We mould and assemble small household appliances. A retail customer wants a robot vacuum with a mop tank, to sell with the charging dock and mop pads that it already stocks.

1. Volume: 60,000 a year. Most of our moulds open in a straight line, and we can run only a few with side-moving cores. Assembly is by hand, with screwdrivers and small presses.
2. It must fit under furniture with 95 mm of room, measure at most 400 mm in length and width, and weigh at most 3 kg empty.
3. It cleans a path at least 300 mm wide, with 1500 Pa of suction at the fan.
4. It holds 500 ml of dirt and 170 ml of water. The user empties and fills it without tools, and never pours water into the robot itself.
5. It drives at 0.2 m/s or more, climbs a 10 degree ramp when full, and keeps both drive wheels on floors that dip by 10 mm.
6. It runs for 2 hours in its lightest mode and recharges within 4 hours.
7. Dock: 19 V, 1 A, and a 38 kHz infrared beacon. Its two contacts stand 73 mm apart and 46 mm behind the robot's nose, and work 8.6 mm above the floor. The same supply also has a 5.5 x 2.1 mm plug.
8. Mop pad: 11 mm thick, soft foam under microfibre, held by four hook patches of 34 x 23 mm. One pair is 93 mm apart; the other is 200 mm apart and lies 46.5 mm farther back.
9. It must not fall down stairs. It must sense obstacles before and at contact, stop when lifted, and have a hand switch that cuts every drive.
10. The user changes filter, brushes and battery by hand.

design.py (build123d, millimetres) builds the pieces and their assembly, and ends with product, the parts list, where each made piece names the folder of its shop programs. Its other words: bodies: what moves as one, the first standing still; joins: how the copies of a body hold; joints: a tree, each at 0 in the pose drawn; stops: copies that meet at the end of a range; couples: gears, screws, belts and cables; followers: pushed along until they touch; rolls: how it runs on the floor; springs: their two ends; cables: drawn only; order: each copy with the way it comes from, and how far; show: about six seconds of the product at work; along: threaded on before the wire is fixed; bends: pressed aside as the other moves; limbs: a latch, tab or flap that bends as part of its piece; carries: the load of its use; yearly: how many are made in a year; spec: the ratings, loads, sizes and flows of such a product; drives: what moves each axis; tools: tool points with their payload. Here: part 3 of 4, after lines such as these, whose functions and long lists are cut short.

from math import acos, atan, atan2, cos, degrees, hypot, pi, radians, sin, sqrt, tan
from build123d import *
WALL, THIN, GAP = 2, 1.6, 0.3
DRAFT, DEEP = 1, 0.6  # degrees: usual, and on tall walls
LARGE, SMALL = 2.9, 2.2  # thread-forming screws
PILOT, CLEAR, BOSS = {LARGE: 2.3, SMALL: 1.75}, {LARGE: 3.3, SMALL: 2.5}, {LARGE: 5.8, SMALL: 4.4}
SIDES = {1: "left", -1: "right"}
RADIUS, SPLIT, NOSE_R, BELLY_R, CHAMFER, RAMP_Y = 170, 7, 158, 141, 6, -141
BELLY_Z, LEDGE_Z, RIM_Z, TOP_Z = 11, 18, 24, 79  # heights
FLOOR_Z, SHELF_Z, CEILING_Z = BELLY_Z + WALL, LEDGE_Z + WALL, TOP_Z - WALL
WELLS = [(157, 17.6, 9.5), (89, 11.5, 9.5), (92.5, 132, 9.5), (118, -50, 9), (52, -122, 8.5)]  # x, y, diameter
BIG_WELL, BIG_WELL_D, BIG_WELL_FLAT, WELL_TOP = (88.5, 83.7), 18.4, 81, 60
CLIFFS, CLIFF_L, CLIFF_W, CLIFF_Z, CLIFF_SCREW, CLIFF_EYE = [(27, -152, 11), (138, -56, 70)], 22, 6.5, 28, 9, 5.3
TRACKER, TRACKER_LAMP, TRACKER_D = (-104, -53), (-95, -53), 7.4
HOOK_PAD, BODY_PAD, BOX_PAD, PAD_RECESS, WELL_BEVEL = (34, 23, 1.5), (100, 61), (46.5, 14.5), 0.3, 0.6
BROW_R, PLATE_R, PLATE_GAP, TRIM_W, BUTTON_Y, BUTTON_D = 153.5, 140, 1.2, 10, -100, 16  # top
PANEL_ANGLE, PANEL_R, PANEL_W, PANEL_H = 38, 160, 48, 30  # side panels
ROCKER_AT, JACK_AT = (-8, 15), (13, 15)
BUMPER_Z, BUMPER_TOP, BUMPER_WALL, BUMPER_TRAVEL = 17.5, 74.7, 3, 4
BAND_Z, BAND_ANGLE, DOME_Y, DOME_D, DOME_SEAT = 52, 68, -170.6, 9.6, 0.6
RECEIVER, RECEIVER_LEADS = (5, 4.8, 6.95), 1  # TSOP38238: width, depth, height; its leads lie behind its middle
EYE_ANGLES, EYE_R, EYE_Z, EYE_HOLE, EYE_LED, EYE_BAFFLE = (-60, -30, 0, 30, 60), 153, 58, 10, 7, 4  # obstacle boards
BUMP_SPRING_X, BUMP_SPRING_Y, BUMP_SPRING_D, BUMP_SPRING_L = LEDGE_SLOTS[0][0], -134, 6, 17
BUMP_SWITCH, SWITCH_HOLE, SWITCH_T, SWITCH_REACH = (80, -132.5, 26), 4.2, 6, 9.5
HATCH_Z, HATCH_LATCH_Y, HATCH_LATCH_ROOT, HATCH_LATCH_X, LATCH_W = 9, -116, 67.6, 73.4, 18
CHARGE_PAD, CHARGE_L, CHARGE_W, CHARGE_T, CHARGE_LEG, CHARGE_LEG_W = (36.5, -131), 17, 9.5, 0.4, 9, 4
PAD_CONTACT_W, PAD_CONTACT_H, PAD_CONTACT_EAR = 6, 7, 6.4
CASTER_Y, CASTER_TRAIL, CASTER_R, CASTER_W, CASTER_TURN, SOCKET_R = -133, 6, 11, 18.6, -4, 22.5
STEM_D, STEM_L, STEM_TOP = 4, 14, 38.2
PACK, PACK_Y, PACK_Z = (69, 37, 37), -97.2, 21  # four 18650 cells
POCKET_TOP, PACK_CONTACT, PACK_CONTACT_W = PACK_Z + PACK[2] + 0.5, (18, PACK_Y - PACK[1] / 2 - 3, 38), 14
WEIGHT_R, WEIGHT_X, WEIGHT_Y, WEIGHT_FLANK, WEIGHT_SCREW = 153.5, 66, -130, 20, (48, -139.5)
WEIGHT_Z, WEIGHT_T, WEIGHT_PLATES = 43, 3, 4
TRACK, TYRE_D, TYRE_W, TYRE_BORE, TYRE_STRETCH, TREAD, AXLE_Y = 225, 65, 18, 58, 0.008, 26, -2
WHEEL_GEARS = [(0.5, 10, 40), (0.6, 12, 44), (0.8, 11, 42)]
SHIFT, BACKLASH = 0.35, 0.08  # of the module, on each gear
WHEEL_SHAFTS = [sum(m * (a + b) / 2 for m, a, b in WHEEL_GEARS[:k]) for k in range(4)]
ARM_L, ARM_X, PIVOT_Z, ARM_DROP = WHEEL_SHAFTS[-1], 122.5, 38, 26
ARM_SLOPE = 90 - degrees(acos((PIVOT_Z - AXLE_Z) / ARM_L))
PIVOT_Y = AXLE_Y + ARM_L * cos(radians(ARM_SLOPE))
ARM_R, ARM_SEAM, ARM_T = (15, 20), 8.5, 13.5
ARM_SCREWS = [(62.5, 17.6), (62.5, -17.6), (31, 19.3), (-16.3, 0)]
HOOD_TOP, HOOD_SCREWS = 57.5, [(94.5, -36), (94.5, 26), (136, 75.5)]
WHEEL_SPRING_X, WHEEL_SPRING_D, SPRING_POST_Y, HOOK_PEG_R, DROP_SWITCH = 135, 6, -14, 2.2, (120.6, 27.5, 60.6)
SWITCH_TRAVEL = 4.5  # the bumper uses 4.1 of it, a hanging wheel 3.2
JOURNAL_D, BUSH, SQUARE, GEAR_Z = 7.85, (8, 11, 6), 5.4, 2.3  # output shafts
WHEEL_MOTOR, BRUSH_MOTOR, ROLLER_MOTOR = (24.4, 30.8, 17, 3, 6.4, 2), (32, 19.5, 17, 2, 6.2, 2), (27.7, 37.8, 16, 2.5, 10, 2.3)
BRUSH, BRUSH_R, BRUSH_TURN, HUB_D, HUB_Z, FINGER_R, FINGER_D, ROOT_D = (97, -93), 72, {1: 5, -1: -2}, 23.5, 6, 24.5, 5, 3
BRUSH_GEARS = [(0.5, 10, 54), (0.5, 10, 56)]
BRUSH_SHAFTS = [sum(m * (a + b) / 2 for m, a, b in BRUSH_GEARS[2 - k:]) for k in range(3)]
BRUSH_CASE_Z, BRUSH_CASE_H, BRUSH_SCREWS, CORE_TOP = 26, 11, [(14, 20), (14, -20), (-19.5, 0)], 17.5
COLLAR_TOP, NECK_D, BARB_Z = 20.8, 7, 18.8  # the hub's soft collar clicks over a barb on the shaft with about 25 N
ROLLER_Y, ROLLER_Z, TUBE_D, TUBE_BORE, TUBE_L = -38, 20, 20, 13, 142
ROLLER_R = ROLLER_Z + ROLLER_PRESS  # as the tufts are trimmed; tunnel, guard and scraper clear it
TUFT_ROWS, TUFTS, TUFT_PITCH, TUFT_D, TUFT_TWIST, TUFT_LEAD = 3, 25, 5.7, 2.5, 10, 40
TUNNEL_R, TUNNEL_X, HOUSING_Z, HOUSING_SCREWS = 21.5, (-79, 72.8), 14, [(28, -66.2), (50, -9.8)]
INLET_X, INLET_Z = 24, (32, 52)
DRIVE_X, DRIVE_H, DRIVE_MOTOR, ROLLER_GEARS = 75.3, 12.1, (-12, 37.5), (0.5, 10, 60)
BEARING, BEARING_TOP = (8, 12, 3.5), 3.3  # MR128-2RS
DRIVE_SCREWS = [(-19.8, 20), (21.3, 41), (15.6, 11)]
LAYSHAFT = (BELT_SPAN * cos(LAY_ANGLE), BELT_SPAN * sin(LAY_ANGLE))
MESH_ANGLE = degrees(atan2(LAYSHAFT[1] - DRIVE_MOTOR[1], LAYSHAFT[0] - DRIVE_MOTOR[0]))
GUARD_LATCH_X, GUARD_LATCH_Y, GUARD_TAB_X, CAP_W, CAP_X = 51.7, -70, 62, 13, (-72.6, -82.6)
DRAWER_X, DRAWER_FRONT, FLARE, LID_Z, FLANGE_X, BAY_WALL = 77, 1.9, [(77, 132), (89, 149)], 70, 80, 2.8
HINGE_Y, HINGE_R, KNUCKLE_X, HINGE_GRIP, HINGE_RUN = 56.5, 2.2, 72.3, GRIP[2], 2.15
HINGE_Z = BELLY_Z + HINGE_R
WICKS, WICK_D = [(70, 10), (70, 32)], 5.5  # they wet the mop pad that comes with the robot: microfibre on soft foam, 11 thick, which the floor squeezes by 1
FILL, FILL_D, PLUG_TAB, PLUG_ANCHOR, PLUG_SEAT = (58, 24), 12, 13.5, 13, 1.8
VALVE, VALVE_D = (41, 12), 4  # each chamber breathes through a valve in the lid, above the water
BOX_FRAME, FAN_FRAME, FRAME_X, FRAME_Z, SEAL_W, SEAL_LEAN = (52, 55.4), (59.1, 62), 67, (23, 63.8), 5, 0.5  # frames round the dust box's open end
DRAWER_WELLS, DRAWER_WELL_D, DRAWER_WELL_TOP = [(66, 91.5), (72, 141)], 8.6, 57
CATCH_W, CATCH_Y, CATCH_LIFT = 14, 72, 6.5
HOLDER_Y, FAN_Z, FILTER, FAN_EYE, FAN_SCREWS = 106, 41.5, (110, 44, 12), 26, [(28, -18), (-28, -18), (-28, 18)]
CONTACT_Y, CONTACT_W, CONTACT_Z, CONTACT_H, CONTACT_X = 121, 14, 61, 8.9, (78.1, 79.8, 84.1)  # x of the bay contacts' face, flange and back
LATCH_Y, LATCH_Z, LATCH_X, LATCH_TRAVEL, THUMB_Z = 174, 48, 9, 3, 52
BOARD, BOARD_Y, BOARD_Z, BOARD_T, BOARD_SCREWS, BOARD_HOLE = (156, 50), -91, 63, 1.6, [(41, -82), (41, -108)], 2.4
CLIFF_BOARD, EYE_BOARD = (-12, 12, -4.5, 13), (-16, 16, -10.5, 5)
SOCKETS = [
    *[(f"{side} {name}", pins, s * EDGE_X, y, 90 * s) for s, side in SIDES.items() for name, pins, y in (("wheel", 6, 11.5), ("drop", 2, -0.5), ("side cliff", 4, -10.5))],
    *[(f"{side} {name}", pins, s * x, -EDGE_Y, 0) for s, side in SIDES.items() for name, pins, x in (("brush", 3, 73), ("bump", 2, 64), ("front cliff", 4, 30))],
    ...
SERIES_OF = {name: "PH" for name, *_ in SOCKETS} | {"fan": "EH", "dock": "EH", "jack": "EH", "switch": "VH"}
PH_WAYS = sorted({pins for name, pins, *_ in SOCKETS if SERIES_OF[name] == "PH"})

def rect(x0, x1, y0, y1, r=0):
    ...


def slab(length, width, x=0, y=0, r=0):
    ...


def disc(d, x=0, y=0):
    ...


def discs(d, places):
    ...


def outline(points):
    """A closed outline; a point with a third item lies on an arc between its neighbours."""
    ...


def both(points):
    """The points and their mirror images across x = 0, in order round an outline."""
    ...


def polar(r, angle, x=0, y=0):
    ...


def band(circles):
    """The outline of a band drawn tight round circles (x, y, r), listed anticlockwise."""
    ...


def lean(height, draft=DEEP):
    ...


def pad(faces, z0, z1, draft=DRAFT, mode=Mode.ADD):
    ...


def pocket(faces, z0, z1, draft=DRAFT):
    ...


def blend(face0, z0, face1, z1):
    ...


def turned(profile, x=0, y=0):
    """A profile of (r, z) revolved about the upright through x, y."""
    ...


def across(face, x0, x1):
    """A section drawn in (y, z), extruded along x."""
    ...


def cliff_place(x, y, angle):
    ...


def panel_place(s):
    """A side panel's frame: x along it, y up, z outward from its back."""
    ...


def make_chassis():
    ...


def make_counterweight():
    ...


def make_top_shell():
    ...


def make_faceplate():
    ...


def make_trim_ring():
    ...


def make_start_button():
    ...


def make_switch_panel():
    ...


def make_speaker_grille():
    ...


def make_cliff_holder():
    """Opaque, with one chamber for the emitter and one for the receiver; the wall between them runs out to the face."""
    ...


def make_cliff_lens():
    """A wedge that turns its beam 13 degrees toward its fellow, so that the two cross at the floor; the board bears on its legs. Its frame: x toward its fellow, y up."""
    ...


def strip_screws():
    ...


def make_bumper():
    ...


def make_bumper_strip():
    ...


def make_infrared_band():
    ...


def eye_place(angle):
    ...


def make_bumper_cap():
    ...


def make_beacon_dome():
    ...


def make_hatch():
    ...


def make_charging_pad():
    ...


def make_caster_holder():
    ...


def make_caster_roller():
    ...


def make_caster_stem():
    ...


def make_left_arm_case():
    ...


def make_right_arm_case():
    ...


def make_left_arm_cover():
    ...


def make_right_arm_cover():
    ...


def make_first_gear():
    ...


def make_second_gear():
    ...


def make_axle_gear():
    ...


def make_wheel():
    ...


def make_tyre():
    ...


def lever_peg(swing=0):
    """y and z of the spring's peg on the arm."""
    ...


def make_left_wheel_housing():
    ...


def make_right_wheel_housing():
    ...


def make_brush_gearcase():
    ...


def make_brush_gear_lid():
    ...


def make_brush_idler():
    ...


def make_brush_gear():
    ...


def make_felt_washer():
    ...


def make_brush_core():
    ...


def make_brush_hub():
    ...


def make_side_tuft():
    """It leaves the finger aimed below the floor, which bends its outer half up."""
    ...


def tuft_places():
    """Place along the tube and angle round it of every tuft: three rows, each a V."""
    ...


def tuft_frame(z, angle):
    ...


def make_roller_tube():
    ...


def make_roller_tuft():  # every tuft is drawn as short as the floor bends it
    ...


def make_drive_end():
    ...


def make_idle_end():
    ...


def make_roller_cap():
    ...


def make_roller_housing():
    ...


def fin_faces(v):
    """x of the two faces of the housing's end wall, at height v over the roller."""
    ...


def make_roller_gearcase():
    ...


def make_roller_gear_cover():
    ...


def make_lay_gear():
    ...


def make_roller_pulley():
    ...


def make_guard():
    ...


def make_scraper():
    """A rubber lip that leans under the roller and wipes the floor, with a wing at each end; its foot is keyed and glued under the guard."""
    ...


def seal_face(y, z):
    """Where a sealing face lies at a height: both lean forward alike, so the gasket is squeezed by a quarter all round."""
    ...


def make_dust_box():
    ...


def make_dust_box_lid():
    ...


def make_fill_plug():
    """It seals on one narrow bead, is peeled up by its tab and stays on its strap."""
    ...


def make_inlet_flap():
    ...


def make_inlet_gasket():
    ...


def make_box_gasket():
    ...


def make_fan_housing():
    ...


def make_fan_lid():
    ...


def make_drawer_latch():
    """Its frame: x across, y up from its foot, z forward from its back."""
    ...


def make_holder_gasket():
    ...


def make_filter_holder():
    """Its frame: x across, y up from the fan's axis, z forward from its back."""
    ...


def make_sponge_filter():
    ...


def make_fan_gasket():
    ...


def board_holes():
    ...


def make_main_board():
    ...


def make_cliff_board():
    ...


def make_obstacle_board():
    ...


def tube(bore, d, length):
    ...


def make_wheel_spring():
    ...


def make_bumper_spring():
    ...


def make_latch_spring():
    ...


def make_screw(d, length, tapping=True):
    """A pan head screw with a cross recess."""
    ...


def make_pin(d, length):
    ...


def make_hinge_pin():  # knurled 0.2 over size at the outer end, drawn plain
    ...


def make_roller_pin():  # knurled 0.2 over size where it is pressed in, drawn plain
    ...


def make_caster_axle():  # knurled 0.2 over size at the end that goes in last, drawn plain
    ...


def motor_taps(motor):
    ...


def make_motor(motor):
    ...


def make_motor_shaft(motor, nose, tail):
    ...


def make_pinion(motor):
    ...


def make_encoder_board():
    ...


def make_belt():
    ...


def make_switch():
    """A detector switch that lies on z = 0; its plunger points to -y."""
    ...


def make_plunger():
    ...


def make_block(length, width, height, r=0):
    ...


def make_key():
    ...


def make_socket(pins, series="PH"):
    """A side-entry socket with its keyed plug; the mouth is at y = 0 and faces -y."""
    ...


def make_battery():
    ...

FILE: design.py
def make_pad_contact():
    with BuildPart() as part:
        pad(slab(CHARGE_L - 2 * CHARGE_T, PAD_CONTACT_W), 0, PAD_CONTACT_H, 0)
        pad(rect(-2.6, 2.6, -PAD_CONTACT_EAR - 2.6, 0), PAD_CONTACT_H - 1, PAD_CONTACT_H, 0)
        pocket(disc(CLEAR[SMALL], 0, -PAD_CONTACT_EAR), 0, PAD_CONTACT_H, 0)
    return part.part


def make_bay_contacts():
    """The block lies behind the bay's wall; only its four leaves, ramped both ways, stand out. They are drawn as the drawer presses them."""
    face, flange, back = CONTACT_X
    leaf = outline([(face, -5.5), (face, 5.5), (DRAWER_X + 0.63, 1), (DRAWER_X + 0.63, -1)])
    with BuildPart() as part:
        pad([rect(face, flange, -CONTACT_W / 2, CONTACT_W / 2), rect(flange, back, -CONTACT_W / 2 - 1.5, CONTACT_W / 2 + 1.5)], 0, CONTACT_H, 0)
        for k in range(4):
            pad(leaf, 0.9 + 2 * k, 2 + 2 * k, 0)
    return part.part


def make_beacon_receiver():
    width, depth, height = RECEIVER
    with BuildPart() as part:
        pad(rect(-width / 2, width / 2, -0.4, depth / 2), 0, height, 0)
        pad(disc(4, 0, -0.4), 1.5, height - 0.5, 0)
        pad([slab(0.5, 0.3, 2.54 * k, RECEIVER_LEADS) for k in (-1, 0, 1)], 0.5, -4, 0)
    return part.part


def make_vent_valve():
    r = VALVE_D / 2
    with BuildPart() as part:
        add(turned([(0, -3.5), (1, -2), (1, 0.8), (r + 1, 0.8), (r + 1, 0), (r, 0), (r, -3), (0.5, -5), (0, -5)]))
    return part.part


def make_tracker():
    with BuildPart() as part:
        pad(rect(-5, 12, -8, 8, 1), 0, 8, 0)
        pad(disc(TRACKER_D), 0, -1.6, 0)
        pocket(disc(4.4), -1.6, -0.4, 20)
    return part.part


def make_rocker():
    with BuildPart() as part:
        pad(slab(21, 15), 0, 2, 0)
        pad(slab(19, 12.7), 0, -11, 0)
        add(blend(slab(20.2, 5), -WALL - 0.05, slab(18.8, 5), -8))
        pad([slab(0.8, 4.8, x) for x in (-3.5, 3.5)], -11, -17.1, 0)
        add(Solid.extrude(Plane.XZ.offset(-5) * outline([(-8.3, 2), (8.3, 2), (8.3, 5.1), (-8.3, 3)]), (0, -10, 0)))
    return part.part


def make_jack():
    with BuildPart() as part:
        add(turned([(0, -13), (3.25, -13), (3.25, -8), (4, -8), (4, 0), (5, 0), (5, 2), (2.85, 2), (2.85, -7), (1, -7), (1, 1), (0, 1)]))
    return part.part


def make_jack_nut():
    with BuildPart() as part:
        with BuildSketch():
            RegularPolygon(6.5, 6, major_radius=False, rotation=30)
            Circle(4, mode=Mode.SUBTRACT)
        extrude(amount=4)
    return part.part


def make_speaker():
    with BuildPart() as part:
        add(turned([(0, -1.5), (9.5, -0.6), (10, 0), (11.5, 0), (11.5, -3), (7, -3.5), (7, -6), (0, -6)]))
    return part.part


def make_hepa_filter():
    length, height, depth = FILTER
    with BuildPart() as part:
        pad(slab(length - 0.2, height - 0.2, r=0.4), 0, depth, 0)
        pleats = [across(outline([(y - 1.6, depth), (y + 1.6, depth), (y, 1.5)]), 3 - length / 2, length / 2 - 3) for y in range(-18, 19, 4)]
        add(pleats, mode=Mode.SUBTRACT)
    return part.part


def make_blower():
    """Its frame: z = 0 is the inlet face, and the motor lies toward -z."""
    scroll = lambda more: (disc(50 + 2 * more) + rect(0, 38 + 2 - more, 11 - more, 25 + more)).face()
    with BuildPart() as part:
        pad(scroll(1.4), 0, -18, 0)
        pad([band([(x, y, 3), (0.6 * x, 0.6 * y, 4)]) for x, y in FAN_SCREWS], -5, -7, 0)
        pad(disc(30), -18, -32, 0)
        pocket(scroll(0), -2.4, -16.6, 0)
        pocket([disc(FAN_EYE), *discs(CLEAR[SMALL], FAN_SCREWS)], 0, -8, 0)
        pocket(disc(3.04), -16, -30, 0)
    return part.part


def make_impeller():
    blade = outline([(11, 0), (16.5, 4, "arc"), (19.4, 10.4), (18.7, 11), (15.9, 4.6, "arc"), (10.7, 0.9)])
    with BuildPart() as part:
        add(turned([(0, -29), (1.5, -29), (1.5, -15.6), (23, -15.6), (23, -14.4), (7, -14.4), (3, -9), (0, -9)]))
        with PolarLocations(0, 9):
            pad(blade, -14.4, -4.4, 0)
        pad((disc(46) - disc(FAN_EYE)).face(), -4.4, -3.4, 0)
    return part.part


# ---------------------------------------------------------------- places

FLIP = Rot(180, 0, 0)
ARM = {s: Location(Plane((s * ARM_X, PIVOT_Y, PIVOT_Z), (0, *polar(-1, ARM_SLOPE)), (s, 0, 0))) for s in SIDES}
AXLE = {s: ARM[s] * Pos(ARM_L, 0, (TRACK - TYRE_W) / 2 - ARM_X) for s in SIDES}
BRUSH_CASE = {s: Location((s * BRUSH[0], BRUSH[1], BRUSH_CASE_Z), 90 + 90 * s) for s in SIDES}
BRUSH_HEAD = {s: BRUSH_CASE[s] * Location((0, 0, -BRUSH_CASE_Z), BRUSH_TURN[s]) for s in SIDES}

BRUSH_DRIVE = {s: BRUSH_CASE[s] * Pos(BRUSH_SHAFTS[2], 0, BRUSH_CASE_H + THIN) * FLIP for s in SIDES}
BRUSH_RATIOS = [driven / driving for _, driving, driven in BRUSH_GEARS]
DRIVE = Location(Plane((DRIVE_X, ROLLER_Y, ROLLER_Z), (0, 1, 0), (1, 0, 0)))
ROLLER, ROLLER_DRIVE = DRIVE * Pos(0, 0, -DRIVE_X), DRIVE * Location((*DRIVE_MOTOR, 0), MESH_ANGLE)
ROLLER_CAP = Location(Plane((CAP_X[0], ROLLER_Y, ROLLER_Z), (0, -1, 0), (-1, 0, 0)))
CASTER = Location((0, CASTER_Y, 0), CASTER_TURN)
CASTER_AXLE = CASTER * Location((0, CASTER_TRAIL, CASTER_R), (0, 90, 0))
CLIFF_PLACES = [cliff_place(s * x, y, s * angle) for x, y, angle in CLIFFS for s in SIDES]
SWITCHES = [Location((s * x, y, z), turn) for (x, y, z), turn in ((BUMP_SWITCH, 0), (DROP_SWITCH, 180)) for s in SIDES]
MAIN = Pos(0, BOARD_Y, BOARD_Z + BOARD_T)
SOCKET_PLACES = {name: MAIN * Location((x, y, 0), angle) for name, _, x, y, angle in SOCKETS}
CLIFF_SOCKET, EYE_SOCKET = (-7.5, 7.5), (0, EYE_BOARD[3])
FACING_FRONT = lambda x, y, z: Location(Plane((x, y, z), (1, 0, 0), (0, -1, 0)))
HOLDER = FACING_FRONT(0, HOLDER_Y + WALL, FAN_Z)
INLET_MID = sum(INLET_Z) / 2
INLET = FACING_FRONT(0, DRAWER_FRONT - lean(INLET_MID - BELLY_Z), INLET_MID) * Rot(DEEP, 0, 0)
FLAP = FACING_FRONT(0, DRAWER_FRONT + WALL + 0.43, INLET_MID)
SEAL = FACING_FRONT(0, seal_face(FAN_FRAME[0], sum(FRAME_Z) / 2), sum(FRAME_Z) / 2) * Rot(SEAL_LEAN, 0, 0)
PEG_Y, PEG_Z = lever_peg()
DOME = Pos(0, DOME_Y, BUMPER_TOP + WALL - DOME_SEAT)
ROLLER_BEARING = DRIVE * Pos(0, 0, BEARING_TOP - BEARING[2])
KEY_Z = BOARD_Z + BOARD_T


def ph_sockets(pins):
    return [name for name, count, *_ in SOCKETS if (count, SERIES_OF[name]) == (pins, "PH")]


def sockets(pins):
    return [SOCKET_PLACES[name] for name in ph_sockets(pins)]


if __name__ == "__main__":
    screw_s, screw_m, screw_l = make_screw(SMALL, 6.5), make_screw(SMALL, 9.5), make_screw(LARGE, 9.5)
    switch_screw, drive_screw = make_screw(SMALL, 11), make_screw(SMALL, 8)
    motor_screws = {d: make_screw(d, length, False) for d, length in ((2, 4), (2.5, 4), (3, 5))}
    gear_pin, pin_3, bush, pinion = make_pin(2, 14), make_pin(3, 12), tube(*BUSH), make_pinion(WHEEL_MOTOR)
    first_gear, second_gear, axle_gear, wheel, tyre = make_first_gear(), make_second_gear(), make_axle_gear(), make_wheel(), make_tyre()
    wheel_motor, wheel_shaft, encoder, magnet = make_motor(WHEEL_MOTOR), make_motor_shaft(WHEEL_MOTOR, 6.5, 7), make_encoder_board(), tube(WHEEL_MOTOR[5] - 0.02, 14, 2.5)
    brush_case, brush_lid, brush_idler, brush_gear, felt = make_brush_gearcase(), make_brush_gear_lid(), make_brush_idler(), make_brush_gear(), make_felt_washer()
    brush_motor, brush_shaft, brush_core, brush_hub, side_tuft = make_motor(BRUSH_MOTOR), make_motor_shaft(BRUSH_MOTOR, 6.8, 0.8), make_brush_core(), make_brush_hub(), make_side_tuft()
    lens, cliff_board, eye_board, switch, plunger, tuft = make_cliff_lens(), make_cliff_board(), make_obstacle_board(), make_switch(), make_plunger(), make_roller_tuft()
    wheel_spring, bumper_spring, charging_pad, plug, hook_pad = make_wheel_spring(), make_bumper_spring(), make_charging_pad(), make_fill_plug(), make_block(*HOOK_PAD)
    wick, hinge_pin, upright_socket, socket = make_pin(WICK_D + 0.7, 6.7), make_hinge_pin(), make_block(4.5, 9.9, 8), {pins: make_socket(pins) for pins in PH_WAYS}
    fan_socket, charge_socket, power_socket = make_socket(4, "EH"), make_socket(2, "EH"), make_socket(2, "VH")
    pad_contact, cliff_holder, weight, weight_screw, valve = make_pad_contact(), make_cliff_holder(), make_counterweight(), make_screw(LARGE, 19), make_vent_valve()
    assembly = Compound(children=[
        Location() * make_chassis(),  # Chassis-1
        Location() * make_top_shell(),  # Top shell-1
        Pos(0, 0, TOP_Z) * make_faceplate(),  # Faceplate-1
        Pos(0, 0, TOP_Z) * make_trim_ring(),  # Trim ring-1
        *[Pos(x, y, WELL_TOP - WALL) * FLIP * screw_l for x, y in both([w[:2] for w in WELLS] + [BIG_WELL])],  # Shell screw
        Pos(0, BUTTON_Y, CEILING_Z - 7.1) * make_start_button(),  # Start button-1
        Pos(0, BUTTON_Y, KEY_Z) * make_key(),  # Start key-1
        Pos(0, BUTTON_Y, KEY_Z + 2) * make_pin(3.5, CEILING_Z - KEY_Z - 3.1),  # Start key stem-1
        panel_place(1) * make_switch_panel(),  # Switch panel-1
        panel_place(1) * Pos(*ROCKER_AT, WALL) * make_rocker(),  # Power switch-1
        panel_place(1) * Pos(*JACK_AT, WALL) * make_jack(),  # Charging jack-1
        panel_place(1) * Pos(*JACK_AT, -4) * make_jack_nut(),  # Jack nut-1
        panel_place(-1) * make_speaker_grille(),  # Speaker grille-1
        panel_place(-1) * Pos(0, PANEL_H / 2) * make_speaker(),  # Speaker-1
        *[Pos(x, y, BELLY_Z + PAD_RECESS - HOOK_PAD[2]) * hook_pad for x, y in both([BODY_PAD]) + both([BOX_PAD])],  # Hook pad
        *[Location((0, WEIGHT_Y, WEIGHT_Z + k * WEIGHT_T), -90) * weight for k in range(WEIGHT_PLATES)],  # Counterweight
        *[Pos(x, y, WEIGHT_Z + WEIGHT_PLATES * WEIGHT_T) * weight_screw for x, y in both([WEIGHT_SCREW])],  # Weight screw
        # Boards and sensors
        Pos(0, BOARD_Y, BOARD_Z) * make_main_board(),  # Main board-1
        *[MAIN * Pos(x, y) * screw_s for x, y in board_holes()],  # Board screw
        *[place * socket[2] for place in sockets(2)],  # Plug 2 way
        *[place * socket[3] for place in sockets(3)],  # Plug 3 way
        *[place * socket[5] for place in sockets(5)],  # Plug 5 way
        *[place * socket[4] for place in sockets(4)],  # Plug 4 way
        *[place * socket[6] for place in sockets(6)],  # Plug 6 way
        *[place * socket[7] for place in sockets(7)],  # Plug 7 way
        *[place * socket[10] for place in sockets(10)],  # Plug 10 way
        SOCKET_PLACES["fan"] * fan_socket,  # Fan plug-1
        SOCKET_PLACES["switch"] * power_socket,  # Power plug-1
        *[SOCKET_PLACES[name] * charge_socket for name in ("dock", "jack")],  # Charge plug
        *[place * Pos(0, 0, LEDGE_Z) * cliff_holder for place in CLIFF_PLACES],  # Cliff holder
        *[place * Location((u * CLIFF_EYE, 0, LEDGE_Z), 90 + 90 * u) * Rot(90, 0, 0) * lens for place in CLIFF_PLACES for u in SIDES],  # Cliff lens
        *[place * Pos(0, 0, CLIFF_Z) * cliff_board for place in CLIFF_PLACES],  # Cliff board
        *[place * Pos(*CLIFF_SOCKET, CLIFF_Z + BOARD_T) * upright_socket for place in CLIFF_PLACES],  # Cliff plug
        *[place * Pos(0, CLIFF_SCREW, CLIFF_Z + BOARD_T) * screw_s for place in CLIFF_PLACES],  # Cliff screw
        Pos(*TRACKER, HOUSING_Z) * make_tracker(),  # Floor tracker-1
        Pos(*TRACKER_LAMP, BELLY_Z + 0.2) * make_pin(TRACKER_D, HOUSING_Z - BELLY_Z - 0.2),  # Tracker lamp-1
        *[place * switch for place in SWITCHES],  # Switch
        *[place * plunger for place in SWITCHES],  # Switch plunger
        *[place * Pos(s * SWITCH_HOLE, 0, SWITCH_T) * switch_screw for place, s in zip(SWITCHES, [*SIDES] * 2)],  # Switch screw
        Pos(0, CONTACT_Y, CONTACT_Z) * make_bay_contacts(),  # Bay contacts-1
        Pos(*PACK_CONTACT) * make_block(PACK_CONTACT_W, 6, 9),  # Battery contacts-1
        *[Pos(x, y, FLOOR_Z) * pad_contact for x, y in both([CHARGE_PAD])],  # Pad contact
        *[Pos(x, y - PAD_CONTACT_EAR, FLOOR_Z + PAD_CONTACT_H) * screw_s for x, y in both([CHARGE_PAD])],  # Pad contact screw
        # Bumper
        Location() * make_bumper(),  # Bumper-1
        Location() * make_bumper_strip(),  # Bumper strip-1
        Location() * make_infrared_band(),  # Infrared band-1
        Location() * make_bumper_cap(),  # Bumper cap-1
        DOME * make_beacon_dome(),  # Beacon dome-1
        DOME * make_beacon_receiver(),  # Beacon receiver-1
        *[Pos(x, y, BUMPER_Z - 1.1) * FLIP * screw_s for x, y in strip_screws()],  # Strip screw
        *[eye_place(a) * eye_board for a in EYE_ANGLES],  # Obstacle board
        *[eye_place(a) * Location((*EYE_SOCKET, BOARD_T), 180) * socket[4] for a in EYE_ANGLES],  # Obstacle plug
        *[eye_place(a) * Pos(EYE_HOLE, 0) * FLIP * screw_s for a in EYE_ANGLES],  # Obstacle screw
        *[FACING_FRONT(s * BUMP_SPRING_X, BUMP_SPRING_Y, SHELF_Z + BUMP_SPRING_D / 2 + 0.1) * bumper_spring for s in SIDES],  # Bumper spring
        # Front hatch, caster and battery
        Location() * make_hatch(),  # Hatch-1
        *[Pos(x, y, HATCH_Z - CHARGE_T) * charging_pad for x, y in both([CHARGE_PAD])],  # Charging pad
        CASTER * make_caster_holder(),  # Caster holder-1
        CASTER * Pos(0, 0, STEM_TOP) * make_caster_stem(),  # Caster stem-1
        CASTER_AXLE * make_caster_roller(),  # Caster roller-1
        CASTER_AXLE * Pos(0, 0, -14) * make_caster_axle(),  # Caster axle-1
        Pos(0, PACK_Y, PACK_Z) * make_battery(),  # Battery-1
        # Wheel modules
        ARM[1] * make_left_arm_case(),  # Left arm case-1
        ARM[-1] * make_right_arm_case(),  # Right arm case-1
        ARM[1] * make_left_arm_cover(),  # Left arm cover-1
        ARM[-1] * make_right_arm_cover(),  # Right arm cover-1
        Location() * make_left_wheel_housing(),  # Left wheel housing-1
        Location() * make_right_wheel_housing(),  # Right wheel housing-1
        *[ARM[s] * wheel_motor for s in SIDES],  # Wheel motor
        *[ARM[s] * wheel_shaft for s in SIDES],  # Wheel motor shaft
        *[ARM[s] * Pos(x, y, WALL) * motor_screws[3] for s in SIDES for x, y in motor_taps(WHEEL_MOTOR)],  # Wheel motor screw
        *[ARM[s] * Pos(0, 0, -WHEEL_MOTOR[1] - 2) * encoder for s in SIDES],  # Encoder board
        *[ARM[s] * Pos(0, 0, -WHEEL_MOTOR[1] - 6.5) * magnet for s in SIDES],  # Encoder magnet
        *[ARM[s] * Pos(0, 0, GEAR_Z) * pinion for s in SIDES],  # Pinion
        *[ARM[s] * Pos(WHEEL_SHAFTS[1], 0, GEAR_Z) * first_gear for s in SIDES],  # First gear
        *[ARM[s] * Pos(WHEEL_SHAFTS[2], 0, ARM_T - THIN - 0.2) * FLIP * second_gear for s in SIDES],  # Second gear
        *[ARM[s] * Pos(ARM_L, 0) * axle_gear for s in SIDES],  # Axle gear
        *[ARM[s] * Pos(x, 0) * gear_pin for s in SIDES for x in WHEEL_SHAFTS[1:3]],  # Gear pin
        *[ARM[s] * Pos(ARM_L, 0, 6) * pin_3 for s in SIDES],  # Shaft pin
        *[ARM[s] * Pos(ARM_L, 0, GEAR_Z - 0.2 - BUSH[2]) * bush for s in SIDES],  # Bush
        *[ARM[s] * Pos(x, s * y, ARM_SEAM + 3) * screw_m for s in SIDES for x, y in ARM_SCREWS],  # Arm screw
        *[AXLE[s] * wheel for s in SIDES],  # Wheel
        *[AXLE[s] * Pos(0, 0, TYRE_W / 2) * tyre for s in SIDES],  # Tyre
        *[AXLE[s] * Pos(0, 0, 2.8) * FLIP * screw_l for s in SIDES],  # Wheel screw
        *[Pos(s * x, y, PIVOT_Z + 2.5) * screw_l for s in SIDES for x, y in HOOD_SCREWS],  # Wheel housing screw
        *[FACING_FRONT(s * WHEEL_SPRING_X, PEG_Y - HOOK_PEG_R, PEG_Z) * wheel_spring for s in SIDES],  # Wheel spring
        # Side brushes
        *[BRUSH_CASE[s] * brush_case for s in SIDES],  # Brush gearcase
        *[BRUSH_CASE[s] * brush_lid for s in SIDES],  # Brush gear lid
        *[BRUSH_DRIVE[s] * brush_motor for s in SIDES],  # Brush motor
        *[BRUSH_DRIVE[s] * brush_shaft for s in SIDES],  # Brush motor shaft
        *[BRUSH_DRIVE[s] * Pos(x, y, THIN) * motor_screws[2] for s in SIDES for x, y in motor_taps(BRUSH_MOTOR)],  # Brush motor screw
        *[BRUSH_DRIVE[s] * Location((0, 0, 2.8), -BRUSH_TURN[s] * BRUSH_RATIOS[0] * BRUSH_RATIOS[1]) * pinion for s in SIDES],  # Pinion
        *[BRUSH_CASE[s] * Location((BRUSH_SHAFTS[1], 0, 9.3), -BRUSH_TURN[s] * BRUSH_RATIOS[1]) * FLIP * brush_idler for s in SIDES],  # Brush idler
        *[BRUSH_CASE[s] * Rot(0, 0, BRUSH_TURN[s]) * brush_gear for s in SIDES],  # Brush gear
        *[BRUSH_CASE[s] * Pos(BRUSH_SHAFTS[1], 0, -1.5) * gear_pin for s in SIDES],  # Gear pin
        *[BRUSH_CASE[s] * Pos(0, 0, GEAR_Z - 0.2 - BUSH[2]) * bush for s in SIDES],  # Bush
        *[BRUSH_CASE[s] * Pos(x, y, BRUSH_CASE_H + THIN) * screw_m for s in SIDES for x, y in BRUSH_SCREWS],  # Brush gearcase screw
        *[BRUSH_HEAD[s] * Pos(0, 0, COLLAR_TOP + 0.3) * felt for s in SIDES],  # Felt washer
        *[BRUSH_HEAD[s] * brush_core for s in SIDES],  # Brush core
        *[BRUSH_HEAD[s] * brush_hub for s in SIDES],  # Brush hub
        *[BRUSH_HEAD[s] * Rot(0, 0, 120 * k) * side_tuft for s in SIDES for k in range(3)],  # Side tuft
        # Roller
        Location() * make_roller_housing(),  # Roller housing-1
        *[Pos(x, y, 24) * screw_l for x, y in both(HOUSING_SCREWS)],  # Roller housing screw
        DRIVE * make_roller_gearcase(),  # Roller gearcase-1
        DRIVE * make_roller_gear_cover(),  # Roller gear cover-1
        ROLLER_DRIVE * make_motor(ROLLER_MOTOR),  # Roller motor-1
        ROLLER_DRIVE * make_motor_shaft(ROLLER_MOTOR, 11.8, 0.8),  # Roller motor shaft-1
        *[ROLLER_DRIVE * Pos(x, y, 1.5) * motor_screws[2.5] for x, y in motor_taps(ROLLER_MOTOR)],  # Roller motor screw
        ROLLER_DRIVE * Pos(0, 0, 7.8) * make_pinion(ROLLER_MOTOR),  # Roller pinion-1
        DRIVE * Location((*LAYSHAFT, 0), MESH_ANGLE) * make_lay_gear(),  # Lay gear-1
        DRIVE * Pos(*LAYSHAFT, 1.4) * pin_3,  # Shaft pin-3
        DRIVE * make_roller_pulley(),  # Roller pulley-1
        DRIVE * Pos(0, 0, 4.4) * make_belt(),  # Belt-1
        ROLLER_BEARING * tube(10.3, *BEARING[1:]),  # Bearing outer ring-1
        ROLLER_BEARING * tube(BEARING[0], 10.2, BEARING[2]),  # Bearing inner ring-1
        *[DRIVE * Pos(u, v, DRIVE_H + 1.5) * screw_s for u, v in DRIVE_SCREWS],  # Roller gear screw
        *[DRIVE * Pos(u, v, fin_faces(v)[0] - DRIVE_X) * FLIP * drive_screw for u, v in DRIVE_SCREWS[:2]],  # Roller drive screw
        ROLLER * make_roller_tube(),  # Roller tube-1
        *[ROLLER * tuft_frame(*place) * tuft for place in tuft_places()],  # Roller tuft
        ROLLER * Pos(0, 0, TUBE_L / 2) * make_drive_end(),  # Drive end-1
        ROLLER * FLIP * Pos(0, 0, TUBE_L / 2) * make_idle_end(),  # Idle end-1
        ROLLER * FLIP * Pos(0, 0, TUBE_L / 2 - 4.8) * make_roller_pin(),  # Roller pin-1
        ROLLER_CAP * make_roller_cap(),  # Roller cap-1
        ROLLER_CAP * tube(3.04, 6, 6),  # Cap bush-1
        Location() * make_guard(),  # Guard-1
        Location() * make_scraper(),  # Scraper-1
        # Drawer
        Location() * make_dust_box(),  # Dust box-1
        Location() * make_dust_box_lid(),  # Dust box lid-1
        *[Pos(x, y, LID_Z + WALL - PLUG_SEAT) * plug for x, y in both([FILL])],  # Fill plug
        *[Pos(x, y, LID_Z + WALL - 1) * valve for x, y in both([VALVE])],  # Vent valve
        *[Pos(x, y, BELLY_Z - HOOK_PAD[2] - 0.2) * wick for x, y in both(WICKS)],  # Wick
        FLAP * make_inlet_flap(),  # Inlet flap-1
        INLET * make_inlet_gasket(),  # Inlet gasket-1
        *[Location((s * (DRAWER_X - 12.1), HINGE_Y, HINGE_Z), (0, 90 * s, 0)) * hinge_pin for s in SIDES],  # Hinge pin
        Location() * make_fan_housing(),  # Fan housing-1
        Location() * make_fan_lid(),  # Fan lid-1
        SEAL * make_box_gasket(),  # Box gasket-1
        *[Pos(x, y, DRAWER_WELL_TOP - WALL) * FLIP * screw_l for x, y in both(DRAWER_WELLS)],  # Drawer screw
        HOLDER * make_filter_holder(),  # Filter holder-1
        HOLDER * make_holder_gasket(),  # Holder gasket-1
        HOLDER * Pos(0, 0, WALL + 3) * make_hepa_filter(),  # HEPA filter-1
        HOLDER * Pos(0, 0, WALL + 3 + FILTER[2]) * make_sponge_filter(),  # Sponge filter-1
        HOLDER * Pos(0, 0, -3) * make_fan_gasket(),  # Fan gasket-1
        HOLDER * Pos(0, 0, -2) * make_blower(),  # Blower-1
        HOLDER * Pos(0, 0, -2) * make_impeller(),  # Impeller-1
        *[HOLDER * Pos(x, y, -9) * FLIP * screw_s for x, y in FAN_SCREWS],  # Fan screw
        Pos(DRAWER_X - 1.4, CONTACT_Y, CONTACT_Z) * make_block(4, CONTACT_W, CONTACT_H),  # Drawer contacts-1
        FACING_FRONT(0, LATCH_Y, LATCH_Z) * make_drawer_latch(),  # Drawer latch-1
        Pos(0, LATCH_Y - 3, SHELF_Z) * make_latch_spring(),  # Latch spring-1
    ])


# ---------------------------------------------------------------- the product

def copies(name, *numbers):
    return [f"{name}-{n}" for n in numbers]


def each(name, count):
    return copies(name, *range(1, count + 1))


def made(material, finish, *names, **more):
    return {name: {"folder": name.lower().replace(" ", "_"), "material": material, "finish": finish, **more} for name in names}


def screws(size, *names):
    return {name: {"bought": size, "finish": "blackened steel"} for name in names}


def unit(name, material, finish, grams, **more):
    return {"bought": name, "material": material, "finish": finish, "grams": grams, **more}


def motor_unit(piece, name, motor, grams):
    taps = [{"male": False, "d": motor[3], "pitch": {2: 0.4, 2.5: 0.45, 3: 0.5}[motor[3]], "from": [x, y, 0], "to": [x, y, -3.5]} for x, y in motor_taps(motor)]
    shaft = round(0.025 * (motor[1] + 7), 1)
    return {piece: unit(name, "steel", "zinc steel", grams - shaft, threads=taps), f"{piece} shaft": unit(name, "steel", "steel", shaft)}


def at(place, *point):
    return [round(v, 3) for v in (place * Pos(*point)).position]


def put(names, way=None, travel=30, **more):
    return {"put": [names] if isinstance(names, str) else names, **({"from": list(way), "travel": travel} if way else {}), **more}


def along(place, *way):
    return [round(v, 5) for v in (place * Pos(*way)).position - place.position]


def hinge(name, on, moves, point, axis, **more):
    return {"name": name, "type": "hinge", "on": on, "moves": moves, "at": list(point), "axis": list(axis), **more}


def slide(name, on, moves, point, axis, travel, **more):
    return {"name": name, "type": "slide", "on": on, "moves": moves, "at": list(point), "axis": list(axis), "range": travel, **more}


def mesh(follows, drive, stage, driven, driving):
    return {"follows": follows, "drive": drive, "ratio": -stage[2] / stage[1], "between": [driving, driven]}


X, Y, UP, DOWN, FRONT = (1, 0, 0), (0, 1, 0), (0, 0, 1), (0, 0, -1), (0, -1, 0)
BLACK, SMOKED, WHITE = "#17181a plastic", "#121514 plastic", "white plastic"
PLUG_OF = {name: f"Plug {pins} way-{ph_sockets(pins).index(name) + 1}" for name, pins, *_ in SOCKETS if SERIES_OF[name] == "PH"}
PLUG_OF |= {"fan": "Fan plug-1", "switch": "Power plug-1", "dock": "Charge plug-1", "jack": "Charge plug-2"}
ROLLER_TUFTS = each("Roller tuft", TUFT_ROWS * TUFTS)

pieces = {
    **made("ABS", BLACK, "Chassis", "Top shell", "Switch panel", "Speaker grille", "Bumper", "Bumper strip", "Bumper cap", "Hatch", "Left arm case", "Right arm case", "Left arm cover",
           "Right arm cover", "Left wheel housing", "Right wheel housing", "Wheel", "Brush gearcase", "Roller housing", "Roller gearcase",
           "Roller tube", "Drive end", "Idle end", "Roller cap", "Guard", "Filter holder", "Cliff holder"),
    **made("ABS", "#26282a plastic", "Fan housing", "Fan lid"),
    **made("PC", SMOKED, "Dust box", "Dust box lid", "Cliff lens", "Infrared band", "Beacon dome"),
    **made("PC", "#0c0c0e plastic", "Faceplate"),
    **made("PC", "#8a8d90 plastic", "Start button"),
    **made("aluminium 6063-T6", "aluminium", "Trim ring"),
    **made("acetal (POM)", WHITE, "First gear", "Axle gear", "Brush gear", "Lay gear", "Roller pulley"),
    **made("PA6", "#e6dfc8 plastic", "Second gear", "Brush idler"),
    **made("acetal (POM)", BLACK, "Caster holder", "Drawer latch"),
    **made("PA6", "#202022 plastic", "Caster roller", "Brush gear lid", "Roller gear cover"),
    **made("PA6", "#3c4c3c plastic", "Brush core"),
    **made("TPU", "#343b38 plastic", "Brush hub"),
    **made("rubber NR", "#26272a rubber", "Tyre"),
    **made("rubber EPDM", "black rubber", "Scraper"),
    **made("silicone", "grey rubber", "Fill plug"),
    **made("rubber EPDM", "black rubber", "Inlet flap"),
    **made("foam", "black foam", "Inlet gasket", "Box gasket", "Fan gasket", "Holder gasket", "Sponge filter"),  # the gaskets are of soft sealing foam: 12 kPa squeeze it by a quarter
    **made("galvanised steel DX51D", "zinc steel", "Counterweight"),
    **made("felt", "grey felt", "Felt washer"),
    **made("brass C260", "nickel", "Charging pad"),
    **made("stainless steel 304", "stainless steel", "Caster stem", "Caster axle", "Roller pin", "Hinge pin"),
    **made("spring steel", "steel", "Wheel spring", "Bumper spring", "Latch spring"),
    **made("FR4", "green", "Main board", "Cliff board"),
    **made("FR4", "black", "Obstacle board"),
    **screws("TAPPING 2.9x9.5", "Shell screw", "Wheel screw", "Wheel housing screw", "Roller housing screw", "Drawer screw"),
    **screws("TAPPING 2.2x6.5", "Board screw", "Cliff screw", "Strip screw", "Obstacle screw", "Roller gear screw", "Fan screw", "Pad contact screw"),
    **screws("TAPPING 2.9x19", "Weight screw"),
    **screws("TAPPING 2.2x9.5", "Arm screw", "Brush gearcase screw"),
    **screws("TAPPING 2.2x8", "Roller drive screw"), **screws("TAPPING 2.2x11", "Switch screw"),
    **screws("ISO7045 M3x5", "Wheel motor screw"), **screws("ISO7045 M2x4", "Brush motor screw"), **screws("ISO7045 M2.5x4", "Roller motor screw"),  # each with a nylon locking patch
    "Gear pin": {"bought": "ISO2338 2x14"}, "Shaft pin": {"bought": "ISO2338 3x12"},
    "Power switch": {"bought": "SWITCH rocker"}, "Charging jack": {"bought": "JACK 5.5x2.1"}, "Jack nut": {"bought": "ISO4035 M8x1"},
    **motor_unit("Wheel motor", "DC motor 370, 12 V 3 W, 4500 rpm, 6 mNm", WHEEL_MOTOR, 52),
    **motor_unit("Brush motor", "DC motor 500, 12 V 1 W, 4600 rpm, 1.8 mNm", BRUSH_MOTOR, 45),
    **motor_unit("Roller motor", "DC motor 385, 12 V 7 W, 6000 rpm, 10 mNm", ROLLER_MOTOR, 72),
    "Blower": unit("brushless blower motor 14.4 V 15 W, 1500 Pa, with driver, speed input and tachometer", "PBT-GF30", BLACK, 85),
    "Impeller": unit("brushless blower motor 14.4 V 15 W, 1500 Pa, with driver, speed input and tachometer", "PBT-GF30", WHITE, 25),
    "Battery": unit("Li-ion battery pack 4S1P 18650, 14.4 V 2600 mAh, with protection board, fuse, thermistor, contact pads and key groove", "steel", "blue plastic", 195),
    "Pinion": unit(f"brass motor pinion, module 0.5, 10 teeth, profile shift +{SHIFT}, 6.15 over the tips, bore 2", "brass", "brass", 0.6),
    "Roller pinion": unit(f"brass motor pinion, module 0.5, 10 teeth, profile shift +{SHIFT}, 6.15 over the tips, bore 2.3", "brass", "brass", 0.6),
    "Bush": unit("oiled sintered bronze bush 8 x 11 x 6", "sintered bronze", "bronze", 1.8),
    "Cap bush": unit("oiled sintered bronze bush 3 x 6 x 6", "sintered bronze", "bronze", 0.9),
    "Bearing outer ring": unit("sealed ball bearing MR128-2RS, 8 x 12 x 3.5", "steel", "steel", 0.6),
    "Bearing inner ring": unit("sealed ball bearing MR128-2RS, 8 x 12 x 3.5", "steel", "steel", 0.4),
    "Belt": unit("GT2 toothed belt, 100 long, 4 wide", "rubber", "black rubber", 0.6),
    "Encoder board": unit("two-channel Hall encoder for a 370 motor, 3.3 V", "FR4", "green", 2),
    "Encoder magnet": unit("22-pole encoder magnet disc 14 x 2.5", "ferrite", "dark grey", 1.5),
    "Switch": unit("detector switch 5 V 10 mA, sprung plunger, 0.3 N, 4.5 mm travel", "PA6", BLACK, 1),
    "Switch plunger": unit("detector switch 5 V 10 mA, sprung plunger, 0.3 N, 4.5 mm travel", "acetal (POM)", WHITE, 0.1),
    "Start key": unit("tactile switch 6 x 6 x 11, 12 V 50 mA", "PA6", BLACK, 0.3),
    "Start key stem": unit("tactile switch 6 x 6 x 11, 12 V 50 mA", "PA6", BLACK, 0.1),
    "Speaker": unit("speaker 23 mm, 8 ohm 0.5 W", "steel", "dark grey", 5),
    "Floor tracker": unit("optical floor tracking sensor module, 3.3 V", "PC", "#050505 plastic", 3),
    "Tracker lamp": unit("optical floor tracking sensor module, 3.3 V", "PC", "#4a1410 plastic", 0.2),
    "Beacon receiver": unit("infrared receiver TSOP38238, 38 kHz, 3.3 V", "PC", BLACK, 0.3),
    "Bay contacts": unit("leaf spring connector with flange, 4 way, 2 A, 2 mm stroke", "PA6", BLACK, 1.2),
    # The leaves of these two are drawn pressed flat into their blocks
    "Battery contacts": unit("leaf spring battery connector, 5 way, 2 A a pin, 2 mm stroke", "PA6", BLACK, 1.2),
    "Pad contact": unit("leaf spring contact for two blades, with screw ear, 2 A, 1 mm stroke", "brass", "brass", 1),
    "Drawer contacts": unit("contact pad block, 4 way, 2 A", "PA6", "brass", 1),
    **{f"Plug {pins} way": unit(f"JST PH side-entry socket with plug, {pins} way, 2 A a pin", "PA6", WHITE, 0.15 * pins) for pins in PH_WAYS},
    "Fan plug": unit("JST EH side-entry socket with plug, 4 way, 3 A a pin", "PA6", WHITE, 0.7),
    "Charge plug": unit("JST EH side-entry socket with plug, 2 way, 3 A a pin", "PA6", WHITE, 0.35),
    "Power plug": unit("JST VH side-entry socket with plug, 2 way, 10 A a pin", "PA6", WHITE, 1.4),
    "Obstacle plug": unit("JST PH side-entry socket with plug, 4 way, 2 A", "PA6", WHITE, 0.6),
    "Cliff plug": unit("JST PH top-entry socket with plug, 4 way, 2 A", "PA6", WHITE, 0.6),
    "HEPA filter": unit("pleated HEPA filter H13, 110 x 44 x 12, with foam edge and pull tab", "paper", "white", 14),  # edge and tab are not drawn
    "Hook pad": unit("self-adhesive hook tape 34 x 23", "fabric", "#2e2e30 fabric", 0.5),
    "Wick": unit("polyester fibre wick 6.2 x 6.7", "felt", "white felt", 0.05),
    "Vent valve": unit("silicone duckbill and umbrella vent valve 4 mm, opens at 6 mbar either way", "silicone", "grey rubber", 0.08),
    "Roller tuft": unit(f"tuft of nylon bristles, 0.15 filament, standing {ROLLER_R - TUBE_D / 2:g} out of the tube", "PA6", "#1c1c1e plastic", 0.06),
    "Side tuft": unit("tuft of nylon bristles, 0.25 filament", "PA6", "#727377 plastic", 0.4, flexible=True),
}

bodies = {
    "frame": ["Chassis-1"],
    "bumper": ["Bumper-1", "Bumper strip-1", "Infrared band-1", "Bumper cap-1", "Beacon dome-1", "Beacon receiver-1", *each("Strip screw", 8), *each("Obstacle board", 5),
               *each("Obstacle plug", 5), *each("Obstacle screw", 5)],
    "button": ["Start button-1", "Start key stem-1"],
    "caster": ["Caster holder-1", "Caster stem-1", "Caster axle-1"],
    "caster roller": ["Caster roller-1"],
    "roller": ["Roller tube-1", "Drive end-1", "Idle end-1", "Roller pin-1", "Roller pulley-1", "Bearing inner ring-1", *ROLLER_TUFTS],
    "lay gear": ["Lay gear-1"],
    "roller rotor": ["Roller motor shaft-1", "Roller pinion-1"],
    "drawer": ["Fan housing-1", "Fan lid-1", "Box gasket-1", *each("Drawer screw", 4), "Filter holder-1", "Holder gasket-1", "HEPA filter-1", "Sponge filter-1", "Fan gasket-1", "Blower-1", *each("Fan screw", 3),
               "Drawer contacts-1", *each("Hinge pin", 2), "Latch spring-1"],
    "dust box": ["Dust box-1", "Dust box lid-1", *each("Fill plug", 2), *each("Vent valve", 2), *each("Wick", 4), "Inlet flap-1", "Inlet gasket-1", *copies("Hook pad", 3, 4)],
    "impeller": ["Impeller-1"],
    "latch": ["Drawer latch-1"],
}

joins = [
    ["Faceplate-1", "Top shell-1", "glue"], ["Trim ring-1", "Top shell-1", "glue"], ["Start button-1", "Start key stem-1", "press"], ["Start key-1", "Main board-1", "solder"],
    ["Power switch-1", "Switch panel-1", "snap"], ["Speaker-1", "Speaker grille-1", "glue"], ["Floor tracker-1", "Chassis-1", "glue"],
    *[[pad_copy, host, "glue"] for pad_copy, host in zip(each("Hook pad", 4), ["Chassis-1"] * 2 + ["Dust box-1"] * 2)],
    *[[plug_copy, "Main board-1", "solder"] for plug_copy in PLUG_OF.values()],
    *[[f"Cliff plug-{n}", f"Cliff board-{n}", "solder"] for n in range(1, 5)], *[[f"Obstacle plug-{n}", f"Obstacle board-{n}", "solder"] for n in range(1, 6)],
    ["Infrared band-1", "Bumper-1", "glue"], ["Bumper cap-1", "Bumper-1", "weld"], ["Beacon dome-1", "Bumper cap-1", "glue"],
    ["Hatch-1", "Chassis-1", "snap"], *[[pad_copy, "Hatch-1", "glue"] for pad_copy in each("Charging pad", 2)],
    ["Battery contacts-1", "Chassis-1", "glue"], ["Box gasket-1", "Fan housing-1", "glue"],
    ["Caster stem-1", "Caster holder-1", "press"], ["Caster axle-1", "Caster holder-1", "press"],
    ["Bearing outer ring-1", "Roller gearcase-1", "press"], ["Bearing inner ring-1", "Roller pulley-1", "press"], ["Shaft pin-3", "Roller gearcase-1", "press"], ["Roller pinion-1", "Roller motor shaft-1", "press"],
    ["Drive end-1", "Roller tube-1", "glue"], ["Idle end-1", "Roller tube-1", "glue"], ["Roller pin-1", "Idle end-1", "press"], ["Cap bush-1", "Roller cap-1", "press"],
    *[[tuft_copy, "Roller tube-1", "press"] for tuft_copy in ROLLER_TUFTS],  # each is folded round a wire anchor that bites into its hole
    ["Guard-1", "Chassis-1", "snap"], ["Scraper-1", "Guard-1", "glue"],
    ["Dust box lid-1", "Dust box-1", "weld"], *[[plug_copy, "Dust box lid-1", "press"] for plug_copy in each("Fill plug", 2)], *[[wick_copy, "Dust box-1", "press"] for wick_copy in each("Wick", 4)],
    ["Inlet flap-1", "Dust box lid-1", "glue"], ["Inlet gasket-1", "Dust box-1", "glue"], *[[pin_copy, "Fan housing-1", "press"] for pin_copy in each("Hinge pin", 2)],
    ["HEPA filter-1", "Filter holder-1", "press"], ["Sponge filter-1", "Filter holder-1", "press"], ["Fan gasket-1", "Filter holder-1", "glue"], ["Drawer contacts-1", "Fan housing-1", "glue"],
    ["Holder gasket-1", "Filter holder-1", "glue"], *[[valve_copy, "Dust box lid-1", "press"] for valve_copy in each("Vent valve", 2)],
]

DRAWER_OUT, BOX_OPEN = 185, 95
joints = [
    slide("bumper", "frame", "bumper", (0, -RADIUS, 40), Y, [0, BUMPER_TRAVEL]),  # pushed at one side it also swings 1 degree about the far peg
    slide("start button", "frame", "button", (0, BUTTON_Y, TOP_Z), DOWN, [0, 0.3], holds_by=["Start key-1", "Start key stem-1"]),
    hinge("caster swivel", "frame", "caster", (0, CASTER_Y, 34), UP),  # the stem and its thrust face run in silicone grease
    hinge("caster roller", "caster", "caster roller", at(CASTER_AXLE, 0, 0, 0), along(CASTER_AXLE, 0, 0, 1)),
    hinge("roller", "frame", "roller", (0, ROLLER_Y, ROLLER_Z), X),
    hinge("lay gear", "frame", "lay gear", at(DRIVE, *LAYSHAFT, 8), X),
    hinge("roller rotor", "frame", "roller rotor", at(ROLLER_DRIVE, 0, 0, 0), X),
    slide("drawer", "frame", "drawer", (0, HOLDER_Y, LID_Z), Y, [0, DRAWER_OUT], comes_out=True, after={"latch": LATCH_TRAVEL}, holds_by=["Drawer latch-1", "Top shell-1"]),
    slide("latch", "drawer", "latch", (0, LATCH_Y - 3, THUMB_Z), DOWN, [0, LATCH_TRAVEL]),
    hinge("dust box", "drawer", "dust box", (0, HINGE_Y, HINGE_Z), X, range=[0, BOX_OPEN], after={"latch": LATCH_TRAVEL, "drawer": DRAWER_OUT, "box catch": CATCH_LIFT},
          holds_by=["Dust box lid-1", "Fan lid-1"], lifted=True),  # opened in the hand, with the drawer out
    hinge("fan", "drawer", "impeller", at(HOLDER, 0, 0, -20), Y),
]
limbs = [
    {"name": "box catch", "of": "Dust box lid-1", "box": [[-CATCH_W, HINGE_Y + 1, LID_Z - 2], [CATCH_W, CATCH_Y + 6, LID_Z + 3]], "at": [0, HINGE_Y + 1, LID_Z + 1.25], "axis": X, "range": [0, CATCH_LIFT],
     "after": {"latch": LATCH_TRAVEL, "drawer": DRAWER_OUT}},
    {"name": "inlet flap", "of": "Inlet flap-1", "box": [[-30, -13, -1], [30, 9.5, 2]], "at": at(FLAP, 0, 9.5, 0.25), "axis": X, "range": [0, 60]},
]
stops = [
    {"joint": "bumper", "at": 0, "between": ["Bumper cap-1", "Top shell-1"]}, {"joint": "bumper", "at": BUMPER_TRAVEL, "between": ["Bumper-1", "Chassis-1"]},
    {"joint": "latch", "at": 0, "between": ["Drawer latch-1", "Fan lid-1"]}, {"joint": "latch", "at": LATCH_TRAVEL, "between": ["Drawer latch-1", "Fan housing-1"]},
]
couples = [
    {"follows": "lay gear", "drive": "roller", "between": ["Lay gear-1", "Roller pulley-1"], "belt": "Belt-1"},
    mesh("roller rotor", "lay gear", ROLLER_GEARS, "Lay gear-1", "Roller pinion-1"),
]
drives = [
    {"joint": "roller", "by": ["Roller motor-1", "Roller motor shaft-1"], "rated": 0.06, "peak": 0.1, "speed": 4800},  # the peak is set by the driver's limit of 1.2 A
    {"joint": "fan", "by": ["Blower-1", "Impeller-1"], "rated": 0.005, "peak": 0.012, "speed": 120000},
]
followers, bends = [], []
springs = [{"copy": "Latch spring-1", "from": ["drawer", [0, LATCH_Y - 3, SHELF_Z]], "to": ["latch", [0, LATCH_Y - 3, LATCH_Z]]}]
order = [put("Chassis-1")]

for n, (s, side) in enumerate(SIDES.items(), 1):
    Side, out, inward = side.capitalize(), (s, 0, 0), (-s, 0, 0)
    case, cover, housing = f"{Side} arm case-1", f"{Side} arm cover-1", f"{Side} wheel housing-1"
    one = lambda name, more=0: f"{name}-{n + more}"
    some = lambda name, count: copies(name, *range(count * (n - 1) + 1, count * n + 1))
    bodies |= {
        f"{side} arm": [case, cover, one("Wheel motor"), *some("Wheel motor screw", 2), one("Encoder board"), *some("Gear pin", 2), one("Shaft pin"), one("Bush"), *some("Arm screw", 4)],
        f"{side} wheel rotor": [one("Wheel motor shaft"), one("Pinion"), one("Encoder magnet")],
        f"{side} first gear": [one("First gear")],
        f"{side} second gear": [one("Second gear")],
        f"{side} wheel": [one("Wheel"), one("Tyre"), one("Axle gear"), one("Wheel screw")],
        f"{side} brush": [one("Brush gear"), one("Brush core"), one("Brush hub"), *some("Side tuft", 3)],
        f"{side} brush idler": [one("Brush idler")],
        f"{side} brush rotor": [one("Brush motor shaft"), one("Pinion", 2)],
        f"{side} bump plunger": [one("Switch plunger")],
        f"{side} drop plunger": [one("Switch plunger", 2)],
    }
    joins += [
        *[[pin_copy, case, "press"] for pin_copy in some("Gear pin", 2)], [one("Bush"), case, "press"], [one("Shaft pin"), cover, "press"],
        [one("Pinion"), one("Wheel motor shaft"), "press"], [one("Encoder magnet"), one("Wheel motor shaft"), "press"], [one("Encoder board"), one("Wheel motor"), "solder"],
        [one("Tyre"), one("Wheel"), "press"], [one("Gear pin", 4), one("Brush gearcase"), "press"], [one("Bush", 2), one("Brush gearcase"), "press"],
        [one("Pinion", 2), one("Brush motor shaft"), "press"], [one("Brush hub"), one("Brush gear"), "snap"], [one("Felt washer"), one("Brush gearcase"), "glue"],
        *[[one("Brush hub"), insert, "overmould"] for insert in [one("Brush core"), *some("Side tuft", 3)]],
    ]
    joints += [
        hinge(f"{side} suspension", "frame", f"{side} arm", at(ARM[s], 0, 0, 0), X, range=[0, ARM_DROP], lifted=True),
        *[hinge(f"{side} {name}", f"{side} arm", f"{side} {name}", at(ARM[s], x, 0, 0), X) for name, x in zip(("wheel rotor", "first gear", "second gear", "wheel"), WHEEL_SHAFTS)],
        *[hinge(f"{side} {name}", "frame", f"{side} {name}", at(BRUSH_CASE[s], x, 0, 3), UP) for name, x in zip(("brush", "brush idler", "brush rotor"), BRUSH_SHAFTS)],
        slide(f"{side} bump switch", "frame", f"{side} bump plunger", at(SWITCHES[n - 1], 0, 0, 3), Y, [0, SWITCH_TRAVEL]),
        slide(f"{side} drop switch", "frame", f"{side} drop plunger", at(SWITCHES[n + 1], 0, 0, 3), FRONT, [0, SWITCH_TRAVEL]),
    ]
    stops += [{"joint": f"{side} suspension", "at": angle, "between": [case, housing]} for angle in (0, ARM_DROP)]
    couples += [
        mesh(f"{side} second gear", f"{side} wheel", WHEEL_GEARS[2], one("Axle gear"), one("Second gear")),
        mesh(f"{side} first gear", f"{side} second gear", WHEEL_GEARS[1], one("Second gear"), one("First gear")),
        mesh(f"{side} wheel rotor", f"{side} first gear", WHEEL_GEARS[0], one("First gear"), one("Pinion")),
        mesh(f"{side} brush idler", f"{side} brush", BRUSH_GEARS[1], one("Brush gear"), one("Brush idler")),
        mesh(f"{side} brush rotor", f"{side} brush idler", BRUSH_GEARS[0], one("Brush idler"), one("Pinion", 2)),
    ]
    drives += [
        {"joint": f"{side} wheel", "by": [one("Wheel motor"), one("Wheel motor shaft")], "rated": 0.24, "peak": 0.65, "speed": 480},
        {"joint": f"{side} brush", "by": [one("Brush motor"), one("Brush motor shaft")], "rated": 0.04, "peak": 0.15, "speed": 900},
    ]
    followers += [
        {"joint": f"{side} bump switch", "between": [one("Switch plunger"), "Bumper-1"], "toward": -1},
        {"joint": f"{side} drop switch", "between": [one("Switch plunger", 2), case], "toward": -1},
    ]
    # The side brush sweeps through the end tuft of each row on the roller; at times it grazes the next ones too
    bends += [[bristles, ROLLER_TUFTS[row * TUFTS + (1 + s) * (TUFTS // 2)]] for bristles in some("Side tuft", 3) for row in range(TUFT_ROWS)]
    spring_z = SHELF_Z + BUMP_SPRING_D / 2 + 0.1
    springs += [
        {"copy": one("Wheel spring"), "from": [f"{side} arm", [s * WHEEL_SPRING_X, PEG_Y + HOOK_PEG_R, PEG_Z]], "to": ["frame", [s * WHEEL_SPRING_X, SPRING_POST_Y - HOOK_PEG_R, PEG_Z]]},
        {"copy": one("Bumper spring"), "from": ["frame", [s * BUMP_SPRING_X, BUMP_SPRING_Y, spring_z]], "to": ["bumper", [s * BUMP_SPRING_X, BUMP_SPRING_Y - BUMP_SPRING_L, spring_z]]},
    ]
    order += [
        {"group": f"{side} arm", "steps": [
            put(case), put([*some("Gear pin", 2), one("Bush")], out, 20), put([one("Wheel motor"), one("Wheel motor shaft")], inward, 45), put(some("Wheel motor screw", 2), out, 15),
            put(one("Encoder board"), inward, 10), put(one("Encoder magnet"), inward, 10), put(one("Pinion"), out, 15), put([one("First gear"), one("Axle gear")], out, 35),
            put(one("Second gear"), out, 20),
            {"group": f"{side} cover", "steps": [put(cover), put(one("Shaft pin"), inward, 15)]}, put(f"@{side} cover", out, 20), put(some("Arm screw", 4), out, 20),
            {"group": f"{side} wheel", "steps": [put(one("Wheel")), put(one("Tyre"), out, 25)]}, put(f"@{side} wheel", inward, 30), put(one("Wheel screw"), inward, 15)]},
        put(f"@{side} arm", UP, 80), put(housing, UP, 50), put(some("Wheel housing screw", 3), UP, 40), put(one("Wheel spring"), UP, 20),
        put([one("Switch"), one("Switch plunger")], UP, 50), put([one("Switch", 2), one("Switch plunger", 2)], UP, 20), put([one("Switch screw"), one("Switch screw", 2)], UP, 50),
        {"group": f"{side} brush motor", "steps": [
            put(one("Brush gear lid")), put([one("Brush motor"), one("Brush motor shaft")], UP, 15), put(some("Brush motor screw", 2), DOWN, 15), put(one("Pinion", 2), DOWN, 15)]},
        {"group": f"{side} brush drive", "steps": [
            put(one("Brush gearcase")), put([one("Gear pin", 4), one("Bush", 2)], UP, 20), put(one("Brush gear"), UP, 30), put(one("Brush idler"), UP, 15),
            put(f"@{side} brush motor", UP, 20), put(one("Felt washer"), DOWN, 15)]},
        put(f"@{side} brush drive", UP, 70), put(some("Brush gearcase screw", 3), UP, 40),
        {"group": f"{side} brush", "steps": [put([one("Brush core"), *some("Side tuft", 3)]), put(one("Brush hub"), in_place="poured")]},
    ]

order += [
    put(each("Pad contact", 2), UP, 60), put(each("Pad contact screw", 2), UP, 60), put(each("Cliff holder", 4), UP, 60), put(each("Cliff lens", 8), UP, 60),
    *[step for n in range(1, 5) for step in ({"group": f"cliff board {n}", "steps": [put(f"Cliff board-{n}"), put(f"Cliff plug-{n}", UP, 10)]}, put(f"@cliff board {n}", UP, 50))],
    put(each("Cliff screw", 4), UP, 50), put(["Floor tracker-1", "Tracker lamp-1"], UP, 65), put(["Bay contacts-1", "Battery contacts-1"], UP, 60),
    *[put(plate, UP, 40) for plate in each("Counterweight", WEIGHT_PLATES)], put(each("Weight screw", 2), UP, 30),
    {"group": "roller drive", "steps": [
        put("Roller gearcase-1"), put(["Bearing outer ring-1", "Bearing inner ring-1"], X, 20), put("Shaft pin-3", X, 20), put(["Roller motor-1", "Roller motor shaft-1"], (-1, 0, 0), 20), put(each("Roller motor screw", 2), X, 20),
        put("Roller pinion-1", X, 10), put("Roller pulley-1", X, 25), put("Belt-1", X, 12), put("Lay gear-1", X, 15), put("Roller gear cover-1", X, 12), put(each("Roller gear screw", 3), X, 12)]},
    {"group": "cleaning head", "steps": [put("Roller housing-1"), put("@roller drive", X, 50), put(each("Roller drive screw", 2), (-1, 0, 0), 12)]},
    put("@cleaning head", UP, 70), put(each("Roller housing screw", 4), UP, 55),
